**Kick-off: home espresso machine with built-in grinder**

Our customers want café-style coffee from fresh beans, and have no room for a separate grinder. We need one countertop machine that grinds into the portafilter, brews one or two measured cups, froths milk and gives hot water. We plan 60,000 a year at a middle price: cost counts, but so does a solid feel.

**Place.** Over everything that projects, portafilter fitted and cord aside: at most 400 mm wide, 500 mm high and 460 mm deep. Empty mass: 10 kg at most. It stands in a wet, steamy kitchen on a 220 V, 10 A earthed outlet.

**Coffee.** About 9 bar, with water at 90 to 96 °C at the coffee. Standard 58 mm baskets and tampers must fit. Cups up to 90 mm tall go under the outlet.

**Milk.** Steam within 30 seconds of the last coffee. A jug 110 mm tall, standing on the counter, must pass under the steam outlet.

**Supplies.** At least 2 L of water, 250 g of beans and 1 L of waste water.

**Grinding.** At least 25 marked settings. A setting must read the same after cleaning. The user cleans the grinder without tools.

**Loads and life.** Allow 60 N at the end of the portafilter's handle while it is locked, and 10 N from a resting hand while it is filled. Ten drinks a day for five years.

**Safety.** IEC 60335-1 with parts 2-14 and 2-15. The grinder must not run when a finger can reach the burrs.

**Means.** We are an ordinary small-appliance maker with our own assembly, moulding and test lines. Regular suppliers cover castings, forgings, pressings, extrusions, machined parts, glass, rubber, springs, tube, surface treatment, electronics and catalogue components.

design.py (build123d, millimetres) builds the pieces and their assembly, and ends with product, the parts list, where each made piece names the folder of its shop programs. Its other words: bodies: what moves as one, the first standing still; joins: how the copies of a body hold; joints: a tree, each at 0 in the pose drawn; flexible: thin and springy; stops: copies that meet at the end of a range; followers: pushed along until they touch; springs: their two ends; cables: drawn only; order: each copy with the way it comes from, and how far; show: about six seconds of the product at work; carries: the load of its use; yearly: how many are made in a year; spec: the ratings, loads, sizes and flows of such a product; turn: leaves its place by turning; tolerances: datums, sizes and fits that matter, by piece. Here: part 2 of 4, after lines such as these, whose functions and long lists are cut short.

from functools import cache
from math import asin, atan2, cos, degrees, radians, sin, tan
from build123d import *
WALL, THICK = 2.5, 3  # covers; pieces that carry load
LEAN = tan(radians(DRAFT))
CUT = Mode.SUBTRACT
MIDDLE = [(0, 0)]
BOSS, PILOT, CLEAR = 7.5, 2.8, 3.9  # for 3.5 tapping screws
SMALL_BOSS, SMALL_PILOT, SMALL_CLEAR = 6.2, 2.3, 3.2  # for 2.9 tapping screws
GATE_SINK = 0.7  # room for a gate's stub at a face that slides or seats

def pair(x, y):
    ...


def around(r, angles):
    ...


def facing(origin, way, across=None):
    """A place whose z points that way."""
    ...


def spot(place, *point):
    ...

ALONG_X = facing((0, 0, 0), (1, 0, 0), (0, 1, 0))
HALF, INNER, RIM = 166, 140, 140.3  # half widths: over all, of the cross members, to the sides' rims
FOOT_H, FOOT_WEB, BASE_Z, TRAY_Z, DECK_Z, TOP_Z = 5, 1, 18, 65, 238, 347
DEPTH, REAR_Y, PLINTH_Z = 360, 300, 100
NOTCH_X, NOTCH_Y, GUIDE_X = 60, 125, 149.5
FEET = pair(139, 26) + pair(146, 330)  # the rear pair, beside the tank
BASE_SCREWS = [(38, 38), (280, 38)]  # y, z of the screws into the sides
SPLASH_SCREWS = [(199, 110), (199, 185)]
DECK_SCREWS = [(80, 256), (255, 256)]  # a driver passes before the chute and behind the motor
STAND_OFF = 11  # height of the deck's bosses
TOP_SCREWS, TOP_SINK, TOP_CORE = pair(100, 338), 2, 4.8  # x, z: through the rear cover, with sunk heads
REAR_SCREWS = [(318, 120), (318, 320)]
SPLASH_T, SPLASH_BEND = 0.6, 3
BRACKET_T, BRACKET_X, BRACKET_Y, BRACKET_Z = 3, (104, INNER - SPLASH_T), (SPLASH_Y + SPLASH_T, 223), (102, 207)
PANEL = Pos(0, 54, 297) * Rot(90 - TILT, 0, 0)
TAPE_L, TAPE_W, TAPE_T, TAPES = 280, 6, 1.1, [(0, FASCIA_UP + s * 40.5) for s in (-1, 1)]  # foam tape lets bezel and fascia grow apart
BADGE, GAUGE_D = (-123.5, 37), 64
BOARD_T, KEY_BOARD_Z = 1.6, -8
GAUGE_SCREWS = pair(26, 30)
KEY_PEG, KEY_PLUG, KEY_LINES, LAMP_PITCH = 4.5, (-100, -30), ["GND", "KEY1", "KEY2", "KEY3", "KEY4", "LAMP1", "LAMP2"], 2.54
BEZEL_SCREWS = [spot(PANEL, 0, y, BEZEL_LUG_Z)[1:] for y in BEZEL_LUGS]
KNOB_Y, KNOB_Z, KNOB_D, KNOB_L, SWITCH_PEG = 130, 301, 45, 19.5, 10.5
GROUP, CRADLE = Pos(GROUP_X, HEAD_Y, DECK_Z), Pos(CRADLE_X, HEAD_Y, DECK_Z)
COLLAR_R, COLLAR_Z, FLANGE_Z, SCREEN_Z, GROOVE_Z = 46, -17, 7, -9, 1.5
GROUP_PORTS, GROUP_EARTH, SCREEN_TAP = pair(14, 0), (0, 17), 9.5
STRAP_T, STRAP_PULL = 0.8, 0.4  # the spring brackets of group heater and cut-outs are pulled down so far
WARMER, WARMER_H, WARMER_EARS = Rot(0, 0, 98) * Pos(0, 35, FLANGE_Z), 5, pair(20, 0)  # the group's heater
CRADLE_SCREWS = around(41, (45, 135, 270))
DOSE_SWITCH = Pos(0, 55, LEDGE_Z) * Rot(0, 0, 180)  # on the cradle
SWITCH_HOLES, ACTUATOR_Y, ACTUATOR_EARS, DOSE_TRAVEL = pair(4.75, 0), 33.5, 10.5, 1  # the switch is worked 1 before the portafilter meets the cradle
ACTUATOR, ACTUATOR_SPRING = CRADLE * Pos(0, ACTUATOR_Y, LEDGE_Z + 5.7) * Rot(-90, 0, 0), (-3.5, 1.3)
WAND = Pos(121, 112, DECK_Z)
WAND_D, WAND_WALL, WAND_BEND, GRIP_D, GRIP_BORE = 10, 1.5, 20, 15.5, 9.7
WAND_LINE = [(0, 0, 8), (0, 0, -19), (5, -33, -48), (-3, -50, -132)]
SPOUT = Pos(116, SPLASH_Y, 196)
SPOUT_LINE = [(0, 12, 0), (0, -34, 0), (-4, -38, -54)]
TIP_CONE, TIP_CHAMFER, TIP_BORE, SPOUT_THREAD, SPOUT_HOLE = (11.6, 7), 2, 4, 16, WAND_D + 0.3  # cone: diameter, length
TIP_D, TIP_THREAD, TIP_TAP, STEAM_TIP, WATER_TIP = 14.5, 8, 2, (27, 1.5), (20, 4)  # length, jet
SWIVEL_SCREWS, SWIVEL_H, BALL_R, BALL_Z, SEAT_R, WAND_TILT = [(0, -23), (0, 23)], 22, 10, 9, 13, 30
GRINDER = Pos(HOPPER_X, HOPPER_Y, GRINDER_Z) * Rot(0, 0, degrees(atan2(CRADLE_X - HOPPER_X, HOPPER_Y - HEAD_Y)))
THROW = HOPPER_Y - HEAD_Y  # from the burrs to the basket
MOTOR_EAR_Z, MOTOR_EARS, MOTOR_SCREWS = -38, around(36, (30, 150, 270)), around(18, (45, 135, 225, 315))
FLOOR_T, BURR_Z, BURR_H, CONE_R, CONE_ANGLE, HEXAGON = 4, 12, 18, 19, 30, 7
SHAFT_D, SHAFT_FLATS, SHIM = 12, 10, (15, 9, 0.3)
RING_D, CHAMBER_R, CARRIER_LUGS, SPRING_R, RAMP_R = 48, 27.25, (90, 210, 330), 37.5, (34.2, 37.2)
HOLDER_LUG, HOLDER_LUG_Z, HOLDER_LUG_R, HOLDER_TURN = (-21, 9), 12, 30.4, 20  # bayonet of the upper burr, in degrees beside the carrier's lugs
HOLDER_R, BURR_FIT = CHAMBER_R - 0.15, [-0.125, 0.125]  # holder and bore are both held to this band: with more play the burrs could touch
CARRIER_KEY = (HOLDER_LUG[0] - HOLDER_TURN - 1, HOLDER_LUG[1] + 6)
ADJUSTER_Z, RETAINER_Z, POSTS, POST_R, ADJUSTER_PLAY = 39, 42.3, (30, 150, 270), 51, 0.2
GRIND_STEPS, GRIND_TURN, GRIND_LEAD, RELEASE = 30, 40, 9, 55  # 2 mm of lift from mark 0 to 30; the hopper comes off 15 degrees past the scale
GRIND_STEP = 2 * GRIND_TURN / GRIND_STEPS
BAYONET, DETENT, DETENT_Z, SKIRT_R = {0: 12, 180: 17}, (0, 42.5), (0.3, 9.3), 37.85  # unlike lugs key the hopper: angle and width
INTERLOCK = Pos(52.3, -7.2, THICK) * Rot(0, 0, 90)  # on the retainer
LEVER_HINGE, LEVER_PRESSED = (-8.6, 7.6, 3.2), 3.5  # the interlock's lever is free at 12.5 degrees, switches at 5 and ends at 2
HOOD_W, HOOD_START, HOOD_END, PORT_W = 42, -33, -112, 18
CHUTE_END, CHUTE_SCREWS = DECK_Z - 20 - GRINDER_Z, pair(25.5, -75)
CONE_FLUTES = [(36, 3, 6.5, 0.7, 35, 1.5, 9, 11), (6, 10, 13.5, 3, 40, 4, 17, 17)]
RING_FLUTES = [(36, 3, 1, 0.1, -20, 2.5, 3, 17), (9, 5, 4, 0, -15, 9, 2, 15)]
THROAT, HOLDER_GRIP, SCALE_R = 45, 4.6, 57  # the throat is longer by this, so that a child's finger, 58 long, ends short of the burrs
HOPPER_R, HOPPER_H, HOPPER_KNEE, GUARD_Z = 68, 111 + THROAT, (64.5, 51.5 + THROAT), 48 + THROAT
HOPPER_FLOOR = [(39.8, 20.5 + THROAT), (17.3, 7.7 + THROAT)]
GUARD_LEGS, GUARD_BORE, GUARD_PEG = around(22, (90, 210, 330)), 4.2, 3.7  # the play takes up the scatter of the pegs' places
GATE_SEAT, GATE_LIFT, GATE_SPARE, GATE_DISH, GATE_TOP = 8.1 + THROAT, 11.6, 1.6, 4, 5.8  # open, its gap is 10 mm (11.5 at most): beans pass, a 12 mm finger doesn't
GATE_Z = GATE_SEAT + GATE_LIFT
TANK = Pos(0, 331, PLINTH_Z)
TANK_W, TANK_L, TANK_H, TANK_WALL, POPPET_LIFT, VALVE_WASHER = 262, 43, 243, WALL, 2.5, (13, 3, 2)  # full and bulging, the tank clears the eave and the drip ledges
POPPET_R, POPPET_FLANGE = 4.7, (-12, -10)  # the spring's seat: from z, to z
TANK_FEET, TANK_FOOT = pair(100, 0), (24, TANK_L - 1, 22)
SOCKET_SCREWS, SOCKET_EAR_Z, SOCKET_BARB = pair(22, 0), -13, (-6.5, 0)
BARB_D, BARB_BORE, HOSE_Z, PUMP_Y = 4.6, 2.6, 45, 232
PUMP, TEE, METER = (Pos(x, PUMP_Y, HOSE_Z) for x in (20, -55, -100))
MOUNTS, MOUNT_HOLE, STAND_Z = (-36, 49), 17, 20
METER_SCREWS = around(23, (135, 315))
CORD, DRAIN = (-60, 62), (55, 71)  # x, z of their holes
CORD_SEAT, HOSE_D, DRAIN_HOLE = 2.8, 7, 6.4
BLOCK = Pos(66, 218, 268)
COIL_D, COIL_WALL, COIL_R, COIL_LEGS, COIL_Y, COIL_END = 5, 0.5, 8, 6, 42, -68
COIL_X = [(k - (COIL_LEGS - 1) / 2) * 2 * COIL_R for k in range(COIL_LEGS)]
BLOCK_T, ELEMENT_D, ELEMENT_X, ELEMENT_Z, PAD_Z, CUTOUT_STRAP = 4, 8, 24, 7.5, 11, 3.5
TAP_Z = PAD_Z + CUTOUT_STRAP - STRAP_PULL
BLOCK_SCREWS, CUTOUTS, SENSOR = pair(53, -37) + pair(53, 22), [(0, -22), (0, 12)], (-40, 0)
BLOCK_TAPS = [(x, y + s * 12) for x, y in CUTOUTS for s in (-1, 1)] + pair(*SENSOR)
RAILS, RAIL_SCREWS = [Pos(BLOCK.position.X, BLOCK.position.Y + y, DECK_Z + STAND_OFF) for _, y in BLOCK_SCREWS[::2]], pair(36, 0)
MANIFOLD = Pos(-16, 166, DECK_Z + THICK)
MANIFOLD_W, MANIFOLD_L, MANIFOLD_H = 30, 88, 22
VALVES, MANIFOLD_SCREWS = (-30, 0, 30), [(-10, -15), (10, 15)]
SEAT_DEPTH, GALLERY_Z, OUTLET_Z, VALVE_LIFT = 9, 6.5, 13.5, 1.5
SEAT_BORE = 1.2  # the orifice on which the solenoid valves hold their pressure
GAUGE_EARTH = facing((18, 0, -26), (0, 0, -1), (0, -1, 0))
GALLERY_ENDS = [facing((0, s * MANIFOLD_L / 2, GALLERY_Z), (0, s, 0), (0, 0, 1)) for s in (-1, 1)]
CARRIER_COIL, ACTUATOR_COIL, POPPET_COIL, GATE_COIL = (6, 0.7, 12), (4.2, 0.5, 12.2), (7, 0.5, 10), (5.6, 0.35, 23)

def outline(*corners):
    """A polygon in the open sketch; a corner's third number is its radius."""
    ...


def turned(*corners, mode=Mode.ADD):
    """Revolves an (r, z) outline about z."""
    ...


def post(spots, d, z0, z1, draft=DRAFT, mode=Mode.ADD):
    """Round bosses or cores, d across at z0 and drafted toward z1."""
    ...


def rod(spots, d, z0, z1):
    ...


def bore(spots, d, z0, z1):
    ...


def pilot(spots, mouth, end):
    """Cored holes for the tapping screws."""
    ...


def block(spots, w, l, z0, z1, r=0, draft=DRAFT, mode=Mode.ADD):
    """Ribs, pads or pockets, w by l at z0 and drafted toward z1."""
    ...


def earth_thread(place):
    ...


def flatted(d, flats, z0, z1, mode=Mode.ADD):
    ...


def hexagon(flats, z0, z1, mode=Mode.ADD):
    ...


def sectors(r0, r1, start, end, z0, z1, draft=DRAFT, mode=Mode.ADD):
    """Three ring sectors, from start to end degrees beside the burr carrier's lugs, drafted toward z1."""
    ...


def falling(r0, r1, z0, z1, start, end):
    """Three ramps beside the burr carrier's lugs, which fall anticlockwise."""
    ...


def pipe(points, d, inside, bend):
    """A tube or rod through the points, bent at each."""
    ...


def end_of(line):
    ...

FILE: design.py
def make_actuator():
    """z points to the back. Its ears rest on the cradle's frame, and its rim meets the switch's case."""
    rim = 2 + ACTUATOR_COIL[2] - DOSE_TRAVEL
    with BuildPart() as actuator:
        block(MIDDLE, 22, 11, rim, 0, 1)
        block(MIDDLE, 26, 10, ACTUATOR_EARS, ACTUATOR_EARS + 2, 1)
        block(MIDDLE, 18.6, 7.6, rim, 2, 0.5, mode=CUT)
        block([(2.5, 2.7)], 2, 3, 2, rim - 0.7)  # presses the plunger 0.9 of its 1
        post([ACTUATOR_SPRING], 2.8, 2, 5)
    return actuator.part


# Steam wand and hot water spout


def grip_line():
    """The wand's second bend, laid flat."""
    a, b, c = map(Vector, WAND_LINE[1:])
    place = Plane(b, x_dir=c - b, z_dir=(b - a).cross(c - b))
    return Location(place), [tuple(place.to_local_coords(p)) for p in (b + (a - b).normalized() * 26, b, b + (c - b).normalized() * 27)]


def make_tip(length, jet):
    """z = 0 is the tube's end."""
    with BuildPart() as tip:
        top, end = -TIP_THREAD, length - TIP_THREAD
        turned((5, top), (TIP_CONE[0] / 2, top), (TIP_D / 2, top + TIP_CONE[1]), (TIP_D / 2, end - TIP_CHAMFER), (TIP_D / 2 - TIP_CHAMFER, end),
               (jet / 2, end), (jet / 2, TIP_BORE + 0.3 * (9 - jet)), (4.5, TIP_BORE), (4.5, TIP_TAP), (5, TIP_TAP))
    return tip.part


def make_wand():
    return pipe(WAND_LINE, WAND_D, WAND_D - 2 * WAND_WALL, WAND_BEND)


def make_water_spout():
    return pipe(SPOUT_LINE, WAND_D, WAND_D - 2 * WAND_WALL, WAND_BEND)


def make_grip():
    return pipe(grip_line()[1], GRIP_D, GRIP_BORE, WAND_BEND)


def make_steam_tip():
    return make_tip(*STEAM_TIP)


def make_water_tip():
    return make_tip(*WATER_TIP)


BALL_ENDS, PIVOT_BORE, PIVOT_SEAT = (-8.2, 9.5), 3, WAND_D + 0.1
PIVOT_RING, PIVOT_RING_Z = (9.25, 1.25), 5.85  # O-ring 16 x 2.5, squeezed by a fifth between ball and socket


def make_pivot():
    """z = 0 is the ball's centre."""
    with BuildPart() as pivot:
        Sphere(BALL_R)
        post(MIDDLE, 3 * BALL_R, *BALL_ENDS, 0, Mode.INTERSECT)
        bore(MIDDLE, PIVOT_SEAT, -BALL_R, WAND_LINE[0][2] - BALL_Z)
        bore(MIDDLE, PIVOT_BORE, -BALL_R, BALL_R)
    return pivot.part


def make_ball_seat():
    """Half a ring under the ball; z = 0 is the ball's centre. The wand meets its lip at full tilt."""
    low = THICK - BALL_Z
    with BuildPart() as seat:
        post(MIDDLE, 2 * SEAT_R, low, 0)
        Sphere(BALL_R + 0.03, mode=CUT)
        bore(MIDDLE, 2 * BALL_R * sin(radians(WAND_TILT + 1) + asin(WAND_D / 2 / BALL_R)) + 1, low, 0)
        block([(0, -SEAT_R)], 12, 2 * GATE_SINK, 0, low, mode=CUT)  # flat for the gate
        split(bisect_by=Plane.XZ.offset(0.1))
    return seat.part


def make_swivel_socket():
    """Its skirt holds the seat's halves together, and shuts the wand's metal off from the wiring."""
    skirt, centre = THICK + 0.2 - STAND_OFF, BALL_Z - STAND_OFF
    wall, roof = sum(PIVOT_RING) - 0.15, centre + PIVOT_RING_Z + PIVOT_RING[1] - 0.15
    with BuildPart() as socket:
        block(MIDDLE, 16, 55, 0, THICK, 7)
        turned((0, skirt), (15.4, skirt), (15.5, 0), (15.45, 1), (13.3, 1), (13.2, 7), (11, 7.6), (6.4, 14), (6.3, SWIVEL_H), (0, SWIVEL_H))
        turned((0, skirt), (SEAT_R + 0.15, skirt), (SEAT_R + 0.05, centre + 0.1), (wall + 0.08, centre + 0.1), (wall, roof), (8.2, roof), (5, 10.5), (2.1, 12),
               (2.1, SWIVEL_H - 7), (3, SWIVEL_H - 7), (3, SWIVEL_H), (0, SWIVEL_H), mode=CUT)
        bore(SWIVEL_SCREWS, CLEAR, 0, THICK)
    return socket.part


# Grinder


def make_hopper():
    knee_r, knee_z = HOPPER_KNEE
    with BuildPart() as hopper:
        turned((16.75, 0), (19.05, 0), (19.6, 6 + THROAT), (33.5, 13.9 + THROAT), (34.1, 0), (34.9, 0), (SKIRT_R, 4.5), (SKIRT_R + 0.15, 16.5),
               (SKIRT_R + 0.25, 24), (SCALE_R, 24), (SCALE_R, 28), (36.9, 29.2),  # flange over the top cover's kerb
               (36.5, 15.7 + THROAT), (41.5, 18.5 + THROAT), (knee_r, knee_z, 3), (HOPPER_R, HOPPER_H),
               (HOPPER_R - WALL, HOPPER_H), (knee_r - WALL, knee_z + 1, 2), *HOPPER_FLOOR)
        for angle, width in BAYONET.items():
            with Locations(Rot(0, 0, GRINDER.orientation.Z + angle)):
                block([(37.9, 0)], 7.6, width, 0, THICK)
        post(GUARD_LEGS, GUARD_PEG, 9 + THROAT, 22 + THROAT)  # pegs for the guard
        for k in range(-21, 22):  # grind scale
            with Locations(Rot(0, 0, k * GRIND_STEP) * Pos(0, -SCALE_R, 26)):
                Box(0.9, 0.4, 1.6 if k % 5 or abs(k) > GRIND_STEPS / 2 else 3, mode=CUT)
    return hopper.part


def make_hopper_lid():
    with BuildPart() as lid:
        turned((0, 7), (HOPPER_R + 1.3, 5.5, 2), (HOPPER_R + 3.45, 1.2), (HOPPER_R + 3.5, 0), (HOPPER_R + GATE_SINK + 0.3, 0), (HOPPER_R + GATE_SINK, 2), (HOPPER_R - 2.9, 2), (HOPPER_R - 3.9, -9), (HOPPER_R - 5.4, -9), (HOPPER_R - 5.6, 3.2), (0, 4.6))
    return lid.part


def make_guard():
    """Takes the beans' weight off the gate, guides it, and stops it short of a finger's width. z = 0 is the hopper's foot."""
    tube, ((rim, _), (_, throat)) = GATE_Z + GATE_TOP + GATE_SPARE, HOPPER_FLOOR
    with BuildPart() as guard:
        turned((0, GUARD_Z + 3), (26.5, GUARD_Z + 1.5, 3), (28.5, GUARD_Z - 1.8), (28.55, GUARD_Z - 3), (26.2, GUARD_Z - 3), (24.5, GUARD_Z - 0.8), (0, GUARD_Z + 0.6))
        post(GUARD_LEGS, 7.4, GUARD_Z + 0.3, throat)
        post(GUARD_LEGS, GUARD_BORE, throat, GUARD_Z - 0.5, mode=CUT)
        turned(*HOPPER_FLOOR, (rim, throat), mode=CUT)  # the legs stand flush on the hopper's cone, which centres them
        post(MIDDLE, 12.8, GUARD_Z + 1, tube)
        post(MIDDLE, 9.5, tube, GATE_Z + GATE_TOP + GATE_COIL[2], mode=CUT)
    return guard.part


def make_gate():
    """The burr holder's grip lifts it; its spring shuts the hopper's throat as that is taken off."""
    with BuildPart() as gate:
        turned((0, GATE_DISH), (6, GATE_DISH), (16, 0), (18, 0), (17.95, 1.2), (6.5, GATE_TOP), (4.5, GATE_TOP), (4.28, 26.5), (3.22, 26.5), (3, GATE_TOP), (0, GATE_TOP))
    return gate.part


def hood_room():
    with BuildPart() as room:
        block([(0, (HOOD_END + HOOD_START) / 2)], HOOD_W - 2 * WALL, HOOD_START - HOOD_END - 2 * WALL, 0, BURR_Z, 6)
        block([(0, HOOD_START)], PORT_W, 15, 0, BURR_Z)  # the port through which the grounds leave
    return room.part


def make_burr_housing():
    top, flange, posts = ADJUSTER_Z - WALL - 0.4, BURR_Z + THICK, around(POST_R, POSTS)
    with BuildPart() as housing:
        turned((0, 0), (CHAMBER_R + 2.6, 0), (CHAMBER_R + 2.8, BURR_Z), (41.5, BURR_Z), (41.4, flange), (CHAMBER_R + 3, flange), (CHAMBER_R + 2.7, top), (0, top))
        with PolarLocations(45, 3, POSTS[0]):
            block(MIDDLE, 22, 14, BURR_Z, flange, 4)
            block(MIDDLE, 6, 2.6, flange, ADJUSTER_Z - ADJUSTER_PLAY)  # ledges under the adjusting ring: a hand on the hopper can't close the burrs
        for z in (0, flange):  # hood over the chute
            block([(0, (HOOD_END + HOOD_START) / 2)], HOOD_W + 0.3, HOOD_START - HOOD_END, BURR_Z, z, 8)
        block([(0, HOOD_START + 3)], PORT_W + 2 * WALL, 10, BURR_Z, 0)
        block([(0, CHUTE_SCREWS[0][1])], 62, 10, BURR_Z, flange, 4)
        post(posts, BOSS + 0.7, flange, RETAINER_Z)
        post(around(SPRING_R, CARRIER_LUGS), 3.6, flange, flange + 4)
        turned((0, FLOOR_T), (CHAMBER_R - 0.2, FLOOR_T), (CHAMBER_R + 0.15, top), (0, top), mode=CUT)
        add(hood_room(), mode=CUT)
        sectors(25, 33, CARRIER_KEY[0] - 0.6, CARRIER_KEY[1] + 0.6, top, BURR_Z + HOLDER_LUG_Z - THICK - 0.5, mode=CUT)  # slots that keep the carrier from turning
        pilot(posts, RETAINER_Z, BURR_Z + 2)
        bore(CHUTE_SCREWS, CLEAR, BURR_Z, flange)
        bore(MIDDLE, SHAFT_D + 0.4, 0, FLOOR_T)
        with Locations(*[(x, y, FLOOR_T) for x, y in MOTOR_SCREWS]):
            CounterSinkHole(2.25, 4.5, FLOOR_T, 90)
    return housing.part

def make_paddle():
    h = BURR_Z - FLOOR_T - 1
    with BuildPart() as paddle:
        post(MIDDLE, 2 * CHAMBER_R - 1.4, 0, 2.2)
        post(MIDDLE, SHAFT_D + 4.5, 2.2, h)
        with PolarLocations(16, 6):
            block(MIDDLE, 20.5, 2.2, 2.2, h - 0.2)
        flatted(SHAFT_D + 0.2, SHAFT_FLATS + 0.2, 0, h, CUT)
    return paddle.part


CONE_SHAPE = [(CONE_R, 0), (CONE_R, 1), (CONE_R - (BURR_H - 1) * tan(radians(CONE_ANGLE)), BURR_H)]
CONE_HEXAGON = HEXAGON + 0.05
RING_SHAPE = [(19.75, 0), (14.5, 10), (14.5, BURR_H)]  # it stands 0.2 off the cone at mark 0, and 1.15 at mark 30

def flute_line(low, high, ball, z, depth, skew, dive, below, above, out):
    """The ends of a ball mill's path across the cone from low to high; out is 1 outside a cone, -1 in a ring."""
    up = (Vector(high[0], 0, high[1]) - Vector(low[0], 0, low[1])).normalized()
    normal = Vector(up.Z, 0, -up.X) * out
    middle = Vector(low[0], 0, low[1]) + up * ((z - low[1]) / up.Z) + normal * (ball / 2 - depth)
    way = up * cos(radians(skew)) + Vector(0, sin(radians(skew)), 0) - normal * tan(radians(dive))
    return middle - way * below, middle + way * above


def cut_flutes(flutes, low, high, out):
    for count, ball, *lie in flutes:
        a, b = flute_line(low, high, ball, *lie, out)
        way = (b - a).normalized()
        with BuildSketch(Plane(a, x_dir=(Vector(0, 0, 1) - way * way.Z) * out, z_dir=way)) as section:
            SlotCenterPoint((4, 0), (0, 0), ball)
        flute = Solid.extrude(section.sketch.face(), b - a)
        for k in range(count):
            add(flute.rotate(Axis.Z, 360 * k / count), mode=CUT)


def make_cone_burr():
    with BuildPart() as burr:
        turned((0, 0), *CONE_SHAPE, (0, BURR_H))
        cut_flutes(CONE_FLUTES, *CONE_SHAPE[1:], 1)
        hexagon(CONE_HEXAGON, 0, BURR_H, CUT)
    return burr.part


def make_ring_burr():  # knurled outside
    with BuildPart() as burr:
        turned(*RING_SHAPE, (RING_D / 2, BURR_H), (RING_D / 2, 0))
        cut_flutes(RING_FLUTES, *RING_SHAPE[:2], -1)
    return burr.part


def under_grip():
    """The arch that clears the cone's nut."""
    with BuildPart() as arch:
        with BuildSketch(Plane.XZ):
            outline(*pair(14.3, BURR_H), *reversed(pair(8, 27.2)))
        extrude(amount=5, both=True)
        block(MIDDLE, 60, HOLDER_GRIP, BURR_H, 30, mode=Mode.INTERSECT)
    return arch.part


def make_holder():
    """Lifts out with the ring burr, by its grip, after a turn clockwise; grinding turns its lugs tight under the carrier's wedges."""
    r, seat, top = HOLDER_R, HOLDER_LUG_Z + THICK, ADJUSTER_Z + GATE_Z + GATE_DISH - BURR_Z - 1
    with BuildPart() as holder:
        with BuildSketch(Plane.XZ):
            half = [(21, BURR_H), (21, 23.8), (15.8, 23.8), (15.1, top - 6), (3, top)]
            outline(*half, *[(-x, z) for x, z in reversed(half)])
        extrude(amount=5, both=True)
        block(MIDDLE, 60, HOLDER_GRIP, BURR_H, top + 1, mode=Mode.INTERSECT)
        add(under_grip(), mode=CUT)
        turned((RING_D / 2, 0), (r - 0.13, 0), (r, HOLDER_LUG_Z), (r - 0.1, BURR_H + THICK), (22.5, BURR_H + THICK), (22.3, 30.5), (20.2, 30.5), (20, 22.5), (15, BURR_H), (RING_D / 2, BURR_H))
        with BuildPart():
            add(falling(26, HOLDER_LUG_R, seat - 5, seat, *HOLDER_LUG))
            split(bisect_by=Plane.XY.offset(HOLDER_LUG_Z))
        block([(0, HOLDER_LUG_R)], 14, 2 * GATE_SINK, HOLDER_LUG_Z, BURR_H, draft=0, mode=CUT)  # flat for the gate
    return holder.part


def carrier_entries():
    """The holder's lugs come down here."""
    with BuildPart() as entries:
        sectors(CHAMBER_R - 1, HOLDER_LUG_R + 0.5, CARRIER_KEY[0] - 0.5, -HOLDER_LUG[1] - 0.5, BURR_H, HOLDER_LUG_Z)
    return entries.part


def make_carrier():
    """A ring round the housing, keyed in its slots. The springs hold its pads against the adjusting ring's ramps."""
    inner, bore_r, low, seat = CHAMBER_R + 0.2, HOLDER_LUG_R + 0.3, HOLDER_LUG_Z - THICK, HOLDER_LUG_Z + THICK
    with BuildPart() as carrier:
        sectors(inner, 32, -HOLDER_LUG[1], CARRIER_KEY[1], BURR_H, low)  # wedges and end stops
        add(falling(inner - 1, 33, seat - 8, seat, -HOLDER_LUG[1] - 1, HOLDER_LUG[1] + 0.2), mode=CUT)
        sectors(inner, 32, CARRIER_KEY[0], -HOLDER_LUG[1] - 1, HOLDER_LUG_Z, low)  # ledges
        turned((bore_r + 0.1, low), (33.5, low), (33.6, BURR_H), (bore_r, BURR_H))
        add(carrier_entries(), mode=CUT)
        with PolarLocations(SPRING_R - 0.5, 3, CARRIER_LUGS[0]):
            block(MIDDLE, 8.4, 8, BURR_H, BURR_H - 4)
        post(around(SPRING_R, CARRIER_LUGS), 3.6, BURR_H - 4, BURR_H - 7)
        add(falling(*RAMP_R, BURR_H - 1, BURR_H + 1, -5, 5))
    return carrier.part


def make_adjuster():
    """z = 0 is the face on which the hopper stands. Its bore passes the burr holder; its inner wall keeps fingers off the interlock's roller."""
    top, nose, bore_r = RETAINER_Z - ADJUSTER_Z, BURR_Z + BURR_H + 2 - ADJUSTER_Z, HOLDER_LUG_R + 0.6
    (r0, r1), post_arc = RAMP_R, degrees(asin(BOSS / 2 / POST_R)) + 0.2
    with BuildPart() as ring:
        turned((bore_r, -WALL), (r0 - 0.1, -WALL), (r0, nose - 1.5), (r1, nose - 1.5), (r1 + 0.1, -WALL), (41, -WALL), (41.1, 0), (46.8, 0), (46.7, top), (38.3, top), (38.2, 0),
               (33.4, 0), (33.2, 13.3), (bore_r + 0.2, 12.2), (bore_r, 0))
        add(falling(r0 - 1, r1 + 1, nose - 4, nose, -RELEASE - 8, GRIND_TURN + 8), mode=CUT)
        with BuildSketch():  # tab that meets the housing's posts
            outline((0, 0), *around(53, (POSTS[0] + GRIND_TURN + post_arc, POSTS[1] - RELEASE - post_arc)))
            Circle(45, mode=CUT)
        extrude(amount=top)
        for angle, width in BAYONET.items():
            block(around(40, [angle]), 5.2, width + 0.5, top, 0, mode=CUT)
        for angle in [k * GRIND_STEP - GRIND_TURN for k in range(GRIND_STEPS + 1)] + [RELEASE]:  # one groove a mark, and one at the release
            with Locations(Rot(0, 0, -angle) * Pos(*DETENT, top) * Rot(0, 45, 0)):
                Box(1.2, 4, 1.2, mode=CUT)
    return ring.part


def retainer_moulding():
    """Its collar centres the hopper before that meets the interlock's roller."""
    r, top = SKIRT_R + 0.31, 12.5
    with BuildPart() as retainer:
        turned((r, 0), (POST_R + 4.5, 0), (POST_R + 4.45, THICK), (r + 2.2, THICK), (r + 2.1, top), (r + 0.15, top))
        post([DETENT], 8.4, THICK, DETENT_Z[1])
        post([DETENT], 3.1, 0, DETENT_Z[1], mode=CUT)  # cored for the drill
        for angle, width in BAYONET.items():  # the hopper lifts out here only
            with Locations(Rot(0, 0, RELEASE + angle)):
                block([(39, 0)], 6.8, width + 1.8, top, 0, mode=CUT)
        block([(r + 1, 0)], 6, 9, top, THICK, mode=CUT)  # for the roller
        bore(around(POST_R, POSTS), CLEAR, 0, THICK)
        with Locations(INTERLOCK):
            block(MIDDLE, 17, 10, -THICK, 0, 2.6)
            block(SWITCH_HOLES, 2.3, 4.7, 0, -THICK, 1.1, 0, CUT)  # slots: each switch is set to trip 0.4 before the hopper has pressed it home
    return retainer.part


def make_retainer():
    with BuildPart() as retainer:
        add(retainer_moulding())
        bore([DETENT], 4, 0, DETENT_Z[1])
    return retainer.part


def make_chute():
    """z = 0 is its rim, under the hood."""
    with BuildPart() as chute:
        for wall, mode in ((0, Mode.ADD), (2, CUT)):
            with BuildSketch():
                with Locations((0, (HOOD_END + HOOD_START) / 2)):
                    RectangleRounded(HOOD_W - 2 * wall, HOOD_START - HOOD_END - 2 * wall, 8 - wall)
            with BuildSketch(Plane.XY.offset(CHUTE_END)):
                with Locations((0, -THROW)):
                    RectangleRounded(36 - 2 * wall, 36 - 2 * wall, 14 - wall)
            loft(ruled=True, mode=mode)
            if not wall:  # rib under which the basket's rim bears; it stands 0.7 over the resting rim, with a ramp in front
                block([(0, 28 - THROW)], 2.8, 22, -33, CHUTE_END - 2.6)
                with BuildSketch(Plane.YZ):
                    outline((16 - THROW, CHUTE_END), (26 - THROW, CHUTE_END - 2.7), (16 - THROW, CHUTE_END - 2.7))
                extrude(amount=2, both=True, mode=CUT)
                block([(0, HOOD_START)], PORT_W + 2 * WALL, 13.6, 0, -2)  # floor of the port
                block([(0, CHUTE_SCREWS[0][1])], 60, 9, 0, -WALL, 4)
        post(CHUTE_SCREWS, BOSS, 0, BURR_Z)
        pilot(CHUTE_SCREWS, BURR_Z, 0)
    return chute.part


# Water circuit


def tank_foot():
    """Crossed ribs on which the tank stands in the sink; their ends lead it in from 4 mm aside, before the spigot enters."""
    w, l, h = TANK_FOOT
    with BuildPart() as foot:
        block(MIDDLE, w, 2, 0, -h)
        block(MIDDLE, 2, l, 0, -h)
        block(MIDDLE, w + 15, l + 15, 0, -h, draft=27, mode=Mode.INTERSECT)
    return foot.part


def make_tank():
    grow = 2 * LEAN * TANK_H
    with BuildPart() as tank:
        block(MIDDLE, TANK_W + grow, TANK_L + grow, TANK_H, 0, 12)
        block([(0, TANK_L / 2 + 3)], 90, 14, TANK_H, TANK_H - THICK, 4)  # lip by which it is lifted
        block(MIDDLE, TANK_W + grow - 2 * TANK_WALL, TANK_L + grow - 2 * TANK_WALL, TANK_H, TANK_WALL, 12 - TANK_WALL, mode=CUT)
        turned((5.7, 0), (7.9, 0), (7.75, -13), (7.1, -14), (5.85, -14))  # spigot
        with Locations(*TANK_FEET):
            add(tank_foot())
        bore(MIDDLE, 4.4, 0, TANK_WALL)
        bore(around(4.3, (0, 90, 180, 270)), 2.2, 0, TANK_WALL)
    return tank.part


def make_tank_lid():
    w, l = TANK_W + 2 * LEAN * TANK_H, TANK_L + 2 * LEAN * TANK_H
    with BuildPart() as lid:
        block(MIDDLE, w + 1, l + 1, 0, WALL, 12.5, 3)
        block(MIDDLE, w - 2 * TANK_WALL - 0.8, l - 2 * TANK_WALL - 0.8, 0, -6, 9.5, 2)
        block(MIDDLE, w - 2 * TANK_WALL - 4.8, l - 2 * TANK_WALL - 4.8, -6, 0, 7.5, mode=CUT)
        block([(90, l / 2 + 1)], 30, 12, 0, WALL, 4, 3)  # finger tab
        bore(pair(100, 0), 2, 0, WALL)  # vents
    return lid.part


def make_poppet():
    seat, (low, high) = TANK_WALL + POPPET_LIFT, POPPET_FLANGE
    with BuildPart() as poppet:
        turned((0, low), (POPPET_R, low), (POPPET_R, high), (2, high), (2, seat), (1.65, seat), (1.65, seat + 2), (2.1, seat + 2), (1.2, seat + 4.5), (0, seat + 4.5))
    return poppet.part


def make_washer(d, hole, t):
    with BuildPart() as washer:
        rod(MIDDLE, d, 0, t)
        if hole:
            bore(MIDDLE, hole, 0, t)
    return washer.part


def make_valve_washer():
    return make_washer(*VALVE_WASHER)


def make_tank_socket():
    """Traps the seal under the plinth's top; its pin lifts the tank's valve."""
    with BuildPart() as socket:
        turned((0, -19), (12, -19), (13.6, SOCKET_EAR_Z), (13.4, -THICK), (0, -THICK))
        block(MIDDLE, 54, 10, SOCKET_EAR_Z, SOCKET_EAR_Z - THICK, 4.9)
        turned((0, -12), (1.9, -12), (2, -16), (9.4, -16), (9.5, -12), (11, -12), (11.1, -THICK), (0, -THICK), mode=CUT)
        post([SOCKET_BARB], BARB_D + 0.1, -19, -31)
        bore([SOCKET_BARB], BARB_BORE, -16, -31)
        bore(SOCKET_SCREWS, CLEAR, SOCKET_EAR_Z, SOCKET_EAR_Z - THICK)
    return socket.part


def make_socket_seal():
    with BuildPart() as seal:
        turned((9.3, 0), (11.2, 0, 0.5), (11.3, 8.8), (9.3, 8.8), (9.2, 7), (6.7, 4.4, 1.5), (9.2, 1.8))
    return seal.part


def make_pump_mount():
    """z runs along the pump, and y up."""
    foot = STAND_Z - HOSE_Z
    with BuildPart() as mount:
        with BuildSketch():
            outline((-22, foot), (22, foot), (22, foot + 4), (12, foot + 4, 1), (12, 12, 11), (-12, 12, 11), (-12, foot + 4, 1), (-22, foot + 4))
            Circle(7.7, mode=CUT)
            with Locations((0, foot + 9.5)):
                Circle(4.5, mode=CUT)
        extrude(amount=5, both=True)
        with Locations(Rot(-90, 0, 0)):
            bore(pair(MOUNT_HOLE, 0), 3.6, foot, foot + 4)
    return mount.part


@cache
def make_heater_tube(inside=COIL_D - 2 * COIL_WALL):
    with BuildPart() as tube:
        with BuildLine() as path:
            y = COIL_Y - COIL_R
            for k, x in enumerate(COIL_X):
                Line((x, COIL_END if k in (0, COIL_LEGS - 1) else -y), (x, y))
                if k:
                    s = 1 if k % 2 else -1
                    ThreePointArc((x - 2 * COIL_R, s * y), (x - COIL_R, s * COIL_Y), (x, s * y))
        with BuildSketch(Plane((COIL_X[0], COIL_END, 0), z_dir=(0, 1, 0))):
            Circle(COIL_D / 2)
            if inside:
                Circle(inside / 2, mode=CUT)
        sweep(path=path.wire())
    return tube.part


@cache
def make_element():
    corners = [(-38, 36), (-38, ELEMENT_Z), (38, ELEMENT_Z)]
    return pipe([(-ELEMENT_X, y, z) for y, z in corners] + [(ELEMENT_X, y, z) for y, z in reversed(corners)], ELEMENT_D, 0, 12)


def thermoblock_casting():
    with BuildPart() as casting:
        for z in (-BLOCK_T, BLOCK_T):
            block(MIDDLE, 92, 96, 0, z, 10, 3)
        block([(0, y) for x, y in BLOCK_SCREWS[::2]], 118, 11, 0, -BLOCK_T, 5, 3)  # feet
        block([(0, 0)], 2 * ELEMENT_X + 14, 90, BLOCK_T, ELEMENT_Z + 6, 15, 5)  # ridge over the element
        block([(0, -14)], 2 * ELEMENT_X - 11, 90, ELEMENT_Z + 6, BLOCK_T, 8, 5, CUT)
        post(pair(ELEMENT_X, -38), 15, BLOCK_T, 21, 3)
        block([(0, -3)], 17, 74, BLOCK_T, PAD_Z, 4, 3)  # pad for the cut-outs
        post(BLOCK_TAPS, 7.6, BLOCK_T, TAP_Z, 3)
        block([(0, -3.5)], 9, 66, -BLOCK_T, PAD_Z - 3.5, 3, 3, CUT)
        block(pair(16, 0) + pair(32, 0), 8, 68, -BLOCK_T, 1, 3, 5, CUT)
        add([make_heater_tube(0), make_element()], mode=CUT)
    return casting.part


def make_thermoblock():
    with BuildPart() as heater:
        add(thermoblock_casting())
        bore(BLOCK_TAPS, 3, TAP_Z, TAP_Z - 6)
        bore(BLOCK_TAPS, 2.5, TAP_Z, TAP_Z - 7.5)
        bore(BLOCK_SCREWS, 4, -BLOCK_T, BLOCK_T)
    return heater.part


def make_rail():
    """Keeps the thermoblock and its screws off the deck."""
    posts, top = pair(BLOCK_SCREWS[1][0], 0), BLOCK.position.Z - BLOCK_T - DECK_Z - STAND_OFF
    with BuildPart() as rail:
        block(MIDDLE, 2 * posts[1][0] + 11, 11, 0, THICK, 5)
        post(posts, BOSS + 0.5, THICK, top)
        pilot(posts, top, 0)
        bore(RAIL_SCREWS, CLEAR, 0, THICK)
    return rail.part


def valve_chambers():
    """Each has a raised seat with a land of 0.3, on which the plunger's rubber pad shuts."""
    seat, r = MANIFOLD_H - SEAT_DEPTH, SEAT_BORE / 2
    with BuildPart() as chambers:
        for y in VALVES:
            with Locations((0, y)):
                turned((0, MANIFOLD_H), (5.5, MANIFOLD_H), (5.38, seat - 1.6), (2.6, seat - 1.6), (r + 0.3, seat), (r, seat), (r - 0.06, GALLERY_Z), (0, GALLERY_Z))
    return chambers.part


def gallery_core(end):
    with BuildPart() as core:
        with Locations(end):
            post(MIDDLE, 4.2, 0, -MANIFOLD_L / 2, 0.5)
    return core.part


VALVE_OUTLETS = [Pos(MANIFOLD_W / 2, y, OUTLET_Z) * Rot(0, 90, 0) for y in VALVES]


def manifold_moulding():
    """Thin plastic, which takes little heat from the water."""
    with BuildPart() as manifold:
        with Locations(GALLERY_ENDS[0]):
            rod(MIDDLE, 10, 0, -MANIFOLD_L)
        rod([(0, y) for y in VALVES], 17.5, GALLERY_Z + 2, MANIFOLD_H)
        with Locations(*VALVE_OUTLETS):
            post(MIDDLE, 9.8, -MANIFOLD_W / 2, 0)
            post(MIDDLE, 4.2, 0, -11.5, mode=CUT)
        for x, y in MANIFOLD_SCREWS:
            with Locations(facing((0, y, STAND_OFF - THICK / 2), (x, 0, 0), (0, 1, 0))):
                block(MIDDLE, 9, THICK, 0, MANIFOLD_W / 2)
        add([valve_chambers(), *map(gallery_core, GALLERY_ENDS)], mode=CUT)
    return manifold.part


def make_manifold():
    with BuildPart() as manifold:
        add(manifold_moulding())
        bore([(0, y) for y in VALVES], 12, MANIFOLD_H, MANIFOLD_H - 6)
        with Locations(*GALLERY_ENDS, *VALVE_OUTLETS):
            bore(MIDDLE, 5, 0, -6)
        bore(MANIFOLD_SCREWS, CLEAR, 0, MANIFOLD_H)
    return manifold.part


# Bought parts


def make_screw(d, length, head, height, point=0):
    with BuildPart() as screw:
        tip = [(0.1 * d, -length), (d / 2, point - length)] if point else [(d / 2, -length)]
        turned((0, -length), *tip, (d / 2, 0), (head / 2, 0), (head / 2, height, 0.45 * height), (0, height))
        for turn in (0, 90):
            with Locations(Pos(0, 0, height) * Rot(0, 0, turn)):
                Box(0.9 * d, 0.22 * d, height, mode=CUT)
    return screw.part


def make_countersunk_screw():
    with BuildPart() as screw:
        turned((0, -10), (2, -10), (2, -2.48), (4.48, 0), (0, 0))
        hexagon(2.5, -1.5, 0, CUT)
    return screw.part


def make_hollow_screw():
    with BuildPart() as screw:
        turned((2.25, -16), (4, -16), (4, 0), (6.5, 0), (6.5, 2), (2.25, 2))
        block(MIDDLE, 14, 2, 0.3, 2, draft=0, mode=CUT)  # its slot drains the floor
    return screw.part


def make_nut(d, flats, h, collar=0):
    with BuildPart() as nut:
        hexagon(flats, 0, h)
        if collar:
            post(MIDDLE, flats - 0.5, h, h + collar, 20)
        bore(MIDDLE, d, 0, h + collar)
    return nut.part


def make_set_screw():
    with BuildPart() as screw:
        turned((0, -8), (1.15, -8), (1.5, -7.65), (1.5, 0), (0, 0))
        hexagon(1.5, -2, 0, CUT)
    return screw.part


def make_foot():
    with BuildPart() as foot:
        turned((1.9, 0), (9, 0), (8, -FOOT_H, 2), (4, -FOOT_H), (4, -FOOT_WEB), (1.9, -FOOT_WEB))
    return foot.part


def make_tape():
    with BuildPart() as tape:
        block(MIDDLE, TAPE_L, TAPE_W, 0, TAPE_T, draft=0)
    return tape.part


def make_spring(outer, wire, length):
    return make_washer(outer, outer - 2 * wire, length)


def push_in(z0, z1):
    """A socket for 4 mm tube, 8 deep."""
    rod(MIDDLE, 9, z0, z1)
    bore(MIDDLE, 4, z1 - 8, z1)


def make_fitting(elbow):
    with BuildPart() as fitting:
        rod(MIDDLE, 5, -4, 0)
        hexagon(10, 0, 4)
        if elbow:
            rod(MIDDLE, 9, 4, 14)
        with Locations(Pos(0, 0, 9) * Rot(0, 90, 0) if elbow else Pos()):
            push_in(0 if elbow else 4, 16)
            bore(MIDDLE, 2.5, 0, 9)
        bore(MIDDLE, 2.5, -4, 10)
    return fitting.part


def make_union():
    """z = 0 is the end of the 5 mm tube that it grips."""
    with BuildPart() as union:
        hexagon(10, -9, 0)
        rod(MIDDLE, 9, 0, 11)
        with Locations(Pos(0, 0, 6) * Rot(0, 90, 0)):
            push_in(0, 16)
            bore(MIDDLE, 2.5, 0, 9)
        bore(MIDDLE, COIL_D, -9, 0)
        bore(MIDDLE, 2.5, 0, 7)
    return union.part


def make_spout_fitting():
    with BuildPart() as fitting:
        hexagon(14, 0, 11)
        push_in(11, 22)
        bore(MIDDLE, 10, 0, SPOUT_LINE[0][1] - SPLASH_T - BRACKET_T)
        bore(MIDDLE, 2.5, 0, 15)
    return fitting.part

def make_gauge_case():
    with BuildPart() as case:
        r = GAUGE_D / 2
        turned((0, -26), (29, -26, 2), (29, -4), (r, -4), (r, 4, 2), (r - 2.6, 4), (r - 3, 3), (26.2, 2.9), (26.2, 2.5), (27, 2.5), (27, 1), (26.2, 1), (26.2, -1), (24, -4.5), (0, -4.5))
        for x, y in GAUGE_SCREWS:
            with Locations(Rot(0, 0, degrees(atan2(y, x)))):
                block([(36, 0)], 16, 8, KEY_BOARD_Z, KEY_BOARD_Z - BOARD_T, 2, 0)
        bore(GAUGE_SCREWS, SMALL_CLEAR, KEY_BOARD_Z, KEY_BOARD_Z - BOARD_T)
        bore(MIDDLE, 2, -4.5, -8)
        earth_thread(GAUGE_EARTH)
        with Locations(Rot(180, 0, 0)):
            push_in(26, 38)
    return case.part


def make_gauge_dial():
    with BuildPart() as dial:
        rod(MIDDLE, 48, -4.5, -4)
        bore(MIDDLE, 2.4, -4.5, -4)
        with PolarLocations(18, 21, -36, 252, endpoint=True):
            block(MIDDLE, 4, 0.6, -4, -4.3, draft=0, mode=CUT)
        post(pair(4.7, -16.5), 4, -4, -3, 30)
        rod(around(17.5, [221]), 1.4, -4, -1.8)  # the pointer's stop pin
    return dial.part


def make_gauge_pointer():
    with BuildPart() as pointer:
        with BuildSketch(Plane.XY.offset(-2.5)):
            outline((-11, -3), (-2, -1.4), (22, -0.3), (22, 0.3), (-2, 1.4), (-11, 3))
            Circle(3)
        extrude(amount=0.6)
        rod(MIDDLE, 1.9, -8, -1.2)
    return pointer.part


def make_tact_body():
    with BuildPart() as body:
        block(MIDDLE, 12, 12, 0, 3.5, draft=0)
        block([(0, -2.5), (0, 2.5)], 15, 1, 0, 0.3, draft=0)
        rod([(0, -KEY_PEG), (0, KEY_PEG)], 1.8, 0, -1.2)
        bore(MIDDLE, 6.9, 2.2, 3.5)
    return body.part


def make_tact_head():
    with BuildPart() as head:
        rod(MIDDLE, 6.8, 2.5, 4.3)
        block(MIDDLE, 3.8, 3.8, 4.3, 7.3, draft=0)
    return head.part


def make_led():
    with BuildPart() as led:
        turned((0, 0), (2.9, 0), (2.9, 1), (2.5, 1), (2.5, 8.6, 2.4), (0, 8.6))
        block(pair(LAMP_PITCH / 2, 0), 0.5, 0.5, 0, -3, draft=0)
    return led.part


def make_selector_body():
    with BuildPart() as body:
        turned((0, -14.5), (13, -14.5), (13, 0), (5, 0), (5, 8), (3.05, 8), (3.05, -4), (0, -4))
        rod([(SWITCH_PEG, 0)], 2.8, 0, 1.8)
        block(around(10.75, (0, 120, 240)), 0.5, 2, -14.5, -20.5, draft=0)
    return body.part


def make_selector_shaft():
    with BuildPart() as shaft:
        rod(MIDDLE, 6, -4, 20)
        block([(0, 4.5)], 8, 6, 10, 20, draft=0, mode=CUT)
    return shaft.part


def make_switch_case():
    with BuildPart() as case:
        block([(0, 2.2)], 19.8, 10.2, 0, 6.4, draft=0)
        block(pair(8, -3.9), 0.5, 2, 1.6, 8, draft=0)
        bore(SWITCH_HOLES, 2.35, 0, 6.4)
        with Locations(Pos(-2.5, 0, 3.2) * Rot(-90, 0, 0)):
            bore(MIDDLE, 2.1, 5.1, 7.3)
    return case.part


def make_sealed_switch_case():
    with BuildPart() as case:
        add(make_switch_case())
        block([(0, -3.9)], 19.8, 2, 0, 8, draft=0)  # its leads are potted in
    return case.part


def make_switch_plunger():
    with BuildPart() as plunger:
        with Locations(Pos(-2.5, 0, 3.2) * Rot(-90, 0, 0)):
            rod(MIDDLE, 2, 6.1, 8.9)
    return plunger.part


def make_switch_lever():
    """z runs along its hinge."""
    with BuildPart() as lever:
        rod(MIDDLE, 1.2, -1.8, 1.8)
        block([(8, 0)], 16, 0.3, -1.8, 1.8, draft=0)
        block([(16, 2)], 2, 4.3, -1.8, 1.8, draft=0)
        rod([(16, 3.4)], 4.8, -1.5, 1.5)
    return lever.part


def make_lever_switch_case():
    with BuildPart() as case:
        add(make_switch_case())
        bore([LEVER_HINGE[:2]], 1.3, LEVER_HINGE[2] - 1.9, LEVER_HINGE[2] + 1.9)
    return case.part


def make_detent_sleeve():
    with BuildPart() as sleeve:
        turned((1.23, 0), (1.68, 0), (2, -0.32), (2, -8.68), (1.68, -9), (0, -9), (0, -5.55), (1.3, -5.55), (1.3, -0.15), (1.23, -0.15))
        block(MIDDLE, 5, 0.6, -8.3, -9, draft=0, mode=CUT)
    return sleeve.part


def make_detent_ball():
    with BuildPart() as ball:
        with Locations((0, 0, -0.45)):
            Sphere(1.25)
    return ball.part


def make_motor():
    with BuildPart() as motor:
        turned((0, -115), (23, -115, 3), (23, -46), (26, -46), (26, 0), (SHAFT_D / 2 + 0.1, 0), (SHAFT_D / 2 + 0.1, -10), (0, -10))
        with PolarLocations(32, 3, POSTS[0]):
            block(MIDDLE, 18, 12, MOTOR_EAR_Z, MOTOR_EAR_Z + THICK, 4, 0)
        bore(MOTOR_EARS, CLEAR, MOTOR_EAR_Z, MOTOR_EAR_Z + THICK)
        bore(MOTOR_SCREWS, 4, 0, -9)
        block([(-10, 0), (0, 12), (10, 0)], 4.8, 0.8, -115, -122, draft=0)
    return motor.part


def make_motor_shaft():
    with BuildPart() as shaft:
        rod(MIDDLE, SHAFT_D, -10, FLOOR_T + 0.5)
        flatted(SHAFT_D, SHAFT_FLATS, FLOOR_T + 0.5, BURR_Z - SHIM[2])
        hexagon(HEXAGON, BURR_Z - SHIM[2], BURR_Z + BURR_H - 1)
        rod(MIDDLE, 5, BURR_Z + BURR_H - 1, BURR_Z + BURR_H + 7.5)
    return shaft.part


def make_pump():
    """Along z, inlet below."""
    with BuildPart() as pump:
        turned((BARB_BORE / 2, -58), (BARB_D / 2, -58), (BARB_D / 2, -45), (8, -45), (8, -31), (12, -31), (12, -27), (24, -27, 3), (24, 27, 3), (12, 27), (12, 44), (8, 44),
               (8, 64), (4.865, 64), (4.865, 55), (BARB_BORE / 2, 55))
        block([(x, 27) for x in (-10, 0, 10)], 0.8, 12, -3, 3, draft=0)
    return pump.part


def make_relief_valve():
    """G1/8 into the pump; the tube leaves along y, the return hose along x."""
    with BuildPart() as valve:
        rod(MIDDLE, 9.73, -8, 0)
        hexagon(16, 0, 26)
        with Locations(Pos(0, 0, 8) * Rot(-90, 0, 0)):
            push_in(0, 20)
            bore(MIDDLE, 2.5, 0, 13)
        with Locations(Pos(0, 0, 19) * Rot(0, 90, 0)):
            rod(MIDDLE, BARB_D, 0, 21)
            bore(MIDDLE, BARB_BORE, 0, 21)
        bore(MIDDLE, BARB_BORE, -8, 9)
    return valve.part


def make_flow_meter():
    foot = STAND_Z - HOSE_Z
    with BuildPart() as meter:
        rod(MIDDLE, 34, foot, 8)
        with Locations(Rot(0, 0, 135)):
            block(MIDDLE, 56, 10, foot, foot + THICK, 4, 0)
        block(MIDDLE, 10, 5, 8, 14, draft=0)
        for way in ((1, 0, 0), (0, 1, 0)):
            with Locations(facing((0, 0, 0), way)):
                rod(MIDDLE, BARB_D, 16, 30)
                bore(MIDDLE, BARB_BORE, 0, 30)
        bore(MIDDLE, 8, -2, 2)
        bore(METER_SCREWS, CLEAR, foot, foot + THICK)
    return meter.part


def make_tee():
    with BuildPart() as tee:
        Sphere(3.5)
        for d, mode in ((BARB_D, Mode.ADD), (BARB_BORE, CUT)):
            with Locations(*[facing((0, 0, 0), way) for way in ((1, 0, 0), (0, 1, 0), (-1, 0, 0))]):
                post(MIDDLE, d, 0, 13, 0, mode)
    return tee.part


def make_tie():
    with BuildPart() as tie:
        rod(MIDDLE, HOSE_D + 1.8, -1.25, 1.25)
        bore(MIDDLE, HOSE_D - 0.2, -1.25, 1.25)
        block([(HOSE_D / 2 + 2, 0)], 3.6, 5, -2.35, 2.35, draft=0)
    return tie.part


def make_solenoid(vent):
    with BuildPart() as valve:
        rod(MIDDLE, 12, -5, 0)
        hexagon(17, 0, 4)
        rod(MIDDLE, 25, 4, 36)
        block([(-15, -5), (-15, 5)], 8, 0.8, 26, 32, draft=0)
        bore(MIDDLE, 6.1, -5, 14 + VALVE_LIFT)
        if vent:
            rod(MIDDLE, BARB_D, 36, 48)
            bore(MIDDLE, BARB_BORE, 30, 48)
    return valve.part


VALVE_PAD = (4.4, 0, 2)


def make_valve_plunger():
    with BuildPart() as plunger:
        rod(MIDDLE, 6, -SEAT_DEPTH + 0.3, 14)
        bore(MIDDLE, VALVE_PAD[0], -SEAT_DEPTH, VALVE_PAD[2] - SEAT_DEPTH - 0.1)
    return plunger.part


def strap(middle, ears, z):
    """A spring bracket that lies on its part at z, as its screws pull it down."""
    block(MIDDLE, middle, 8, z, z + STRAP_T, draft=0)
    block(MIDDLE, 2 * ears[1][0] + 8, 8, z - STRAP_PULL, z - STRAP_PULL + STRAP_T, 3.9, 0)
    bore(ears, 3.4, z - 1, z + 1)


def make_group_heater():
    with BuildPart() as heater:
        block(MIDDLE, 30, 16, 0, WARMER_H, 1, 0)
        strap(32, WARMER_EARS, WARMER_H)
        rod([(x, 6) for x in (-4, 4)], 3, WARMER_H, WARMER_H + 8)
    return heater.part


def make_cutout():
    with BuildPart() as cutout:
        turned((0, 0), (8.1, 0), (8.1, 4.5), (7.5, 4.5), (7.5, 13), (0, 13))
        strap(17.6, pair(12, 0), CUTOUT_STRAP)
        block([(0, -4.5), (0, 4.5)], 6.3, 0.8, 13, 22, draft=0)
    return cutout.part


def make_sensor():
    with BuildPart() as sensor:
        rod(MIDDLE, 3, -5, 0)
        hexagon(7, 0, 7)
    return sensor.part


def make_earth_tag():
    with BuildPart() as tag:
        block([(4, 0)], 15, 6.5, 0, 0.8, 3, 0)
        bore(MIDDLE, 3.6, 0, 0.8)
    return tag.part


def make_cord_bush():
    """z = 0 is the wall's outer face. The ridges that grip the cord are left out"""
    with BuildPart() as bush:
        turned((0, 0), (5.9, 0), (5.9, -2.5), (6.5, -2.5), (5.1, -9.6), (0, -9.6))
        Box(24, 10.6, 32, mode=Mode.INTERSECT)
        flatted(15, 13.2, 0, 6.4)
        bore(MIDDLE, 6.8, -9.6, 6.4)
        block(MIDDLE, 24, 0.3, -9.6, 0, draft=0, mode=CUT)
    return bush.part


def make_plug():
    with BuildPart() as plug:
        block(MIDDLE, 34, 22, 0, 30, 6, 0)
        block([(-7, -4), (7, -4), (0, 6)], 1.5, 6.3, 30, 48, draft=0)
    return plug.part


# Hoses

RELIEF = PUMP * ALONG_X * Pos(0, 0, 64)
UNIONS = [BLOCK * facing((x, COIL_END, 0), (0, -1, 0), (0, 0, 1)) for x in (COIL_X[-1], COIL_X[0])]
ELBOWS = [MANIFOLD * facing((MANIFOLD_W / 2, y, OUTLET_Z), (1, 0, 0), (0, 0, 1)) for y in VALVES] + [MANIFOLD * GALLERY_ENDS[1]]
FITTINGS = [GROUP * Pos(x, y, FLANGE_Z) for x, y in GROUP_PORTS] + [WAND * Pos(0, 0, STAND_OFF + SWIVEL_H)]
SOLENOIDS = [MANIFOLD * Pos(0, y, MANIFOLD_H) * Rot(0, 0, 180) for y in VALVES]  # their tabs face away from the grinder
SPOUT_FITTING = SPOUT * Pos(0, SPLASH_T + BRACKET_T, 0) * Rot(-90, 0, 0)
INLET, OUTLET = [spot(p, 8, 0, 6) for p in UNIONS]
BREW, STEAM, WATER, FEED = [spot(p, 8, 0, 9) for p in ELBOWS]
TO_GROUP, TO_GAUGE, TO_WAND = [spot(p, 0, 0, 8) for p in FITTINGS]
FROM_TANK, TO_METER, BYPASS = spot(TANK, *SOCKET_BARB, -21), spot(METER, 0, 20), spot(RELIEF, 11, 0, 19)
VENT, SHAFT_Y = spot(SOLENOIDS[0], 0, 0, 38), 282  # behind the deck, a shaft lets hoses and wires pass


def level(point, z):
    return (*point[:2], z)


def arch(a, b, z):
    return [a, level(a, z), level(b, z), b]


def behind(a, b, y):
    return [a, (a[0], y, HOSE_Z), (b[0], y, HOSE_Z), b]


TUBES = {
    "Pump tube": [spot(RELIEF, 0, 12, 8), spot(RELIEF, 0, 60, 8), (INLET[0], SHAFT_Y, 165), (INLET[0], SHAFT_Y, 320), level(INLET, 320), INLET],
    "Feed tube": arch(OUTLET, FEED, 312),
    "Brew tube": arch(BREW, TO_GROUP, 300),
    "Gauge tube": [TO_GAUGE, level(TO_GAUGE, 321), level(spot(PANEL, 0, 0, -63), 321), spot(PANEL, 0, 0, -63), spot(PANEL, 0, 0, -30)],
    "Steam tube": arch(STEAM, TO_WAND, 332),
    "Water tube": [WATER, level(WATER, 310), (80, SHAFT_Y, 310), (80, SHAFT_Y, 220), spot(SPOUT_FITTING, 0, 0, 70), spot(SPOUT_FITTING, 0, 0, 14)],
}
HOSES = {
    "Suction hose": [FROM_TANK, *behind(level(FROM_TANK, HOSE_Z), TO_METER, SHAFT_Y)],
    "Meter hose": [spot(METER, 20, 0), spot(TEE, -4, 0)],
    "Inlet hose": [spot(TEE, 4, 0), spot(PUMP, -48, 0)],
    "Return hose": behind(spot(TEE, 0, 4), BYPASS, 268),  # joins downstream of the flow meter, so that only delivered water is counted
    "Drain hose": [VENT, level(VENT, 332), (VENT[0], 250, 332), (DRAIN[0], SHAFT_Y, 332), (DRAIN[0], SHAFT_Y, DRAIN[1]), (DRAIN[0], 167.5, DRAIN[1])],
}
TIES = [(name, end_of(line[::k]) * Pos(0, 0, -5.5)) for name, line in HOSES.items() for k in (-1, 1)][:-1]  # the drain's mouth needs none


def make_tube(name):
    return pipe(TUBES[name], 4, 2, 15)


def make_hose(name):
    return pipe(HOSES[name], HOSE_D, 4, 14)


def on(place, spots, z, down=False):
    """Places for screws whose heads bear at z, from above or from below."""
    return [place * Pos(x, y, z) * Rot(180 * down, 0, 0) for x, y in spots]


def into_sides(screws, x, packed_right=0):
    return [facing((s * x - packed_right * (s > 0), y, z), (-s, 0, 0)) for y, z in screws for s in (-1, 1)]


SCREWS = {
    "foot": on(Pos(), FEET, FOOT_H - FOOT_WEB, True),
    "socket": on(TANK, SOCKET_SCREWS, SOCKET_EAR_Z - THICK, True),
    "pump": on(PUMP, [(x, s * MOUNT_HOLE) for x in MOUNTS for s in (-1, 1)], STAND_Z - HOSE_Z + 4),
    "meter": on(METER, METER_SCREWS, STAND_Z - HOSE_Z + THICK),
    "base": into_sides(BASE_SCREWS, GUIDE_X - THICK),
    "splash": into_sides(SPLASH_SCREWS, INNER - SPLASH_T, BRACKET_T),
    "deck": into_sides(DECK_SCREWS, INNER - THICK),
    "bezel": into_sides(BEZEL_SCREWS, INNER - THICK),
    "top": [facing((x, REAR_Y + WALL - TOP_SINK, z), (0, 1, 0)) for x, z in TOP_SCREWS],
    "rear": into_sides(REAR_SCREWS, INNER - THICK),
    "cradle": on(CRADLE, CRADLE_SCREWS, THICK),
    "swivel": on(WAND, SWIVEL_SCREWS, STAND_OFF + THICK),
    "manifold": on(MANIFOLD, MANIFOLD_SCREWS, STAND_OFF - 0.1),
    "rail": [p for rail in RAILS for p in on(rail, RAIL_SCREWS, THICK)],
    "block": on(BLOCK, BLOCK_SCREWS, 0),
    "motor": on(GRINDER, MOTOR_EARS, MOTOR_EAR_Z + THICK),
    "chute": on(GRINDER, CHUTE_SCREWS, BURR_Z + THICK),
    "retainer": on(GRINDER, around(POST_R, POSTS), RETAINER_Z + THICK),
}
RETAINER, CARRIER = GRINDER * Pos(0, 0, RETAINER_Z), GRINDER * Pos(0, 0, BURR_Z + 1)
SWITCHES = [CRADLE * DOSE_SWITCH, RETAINER * INTERLOCK]
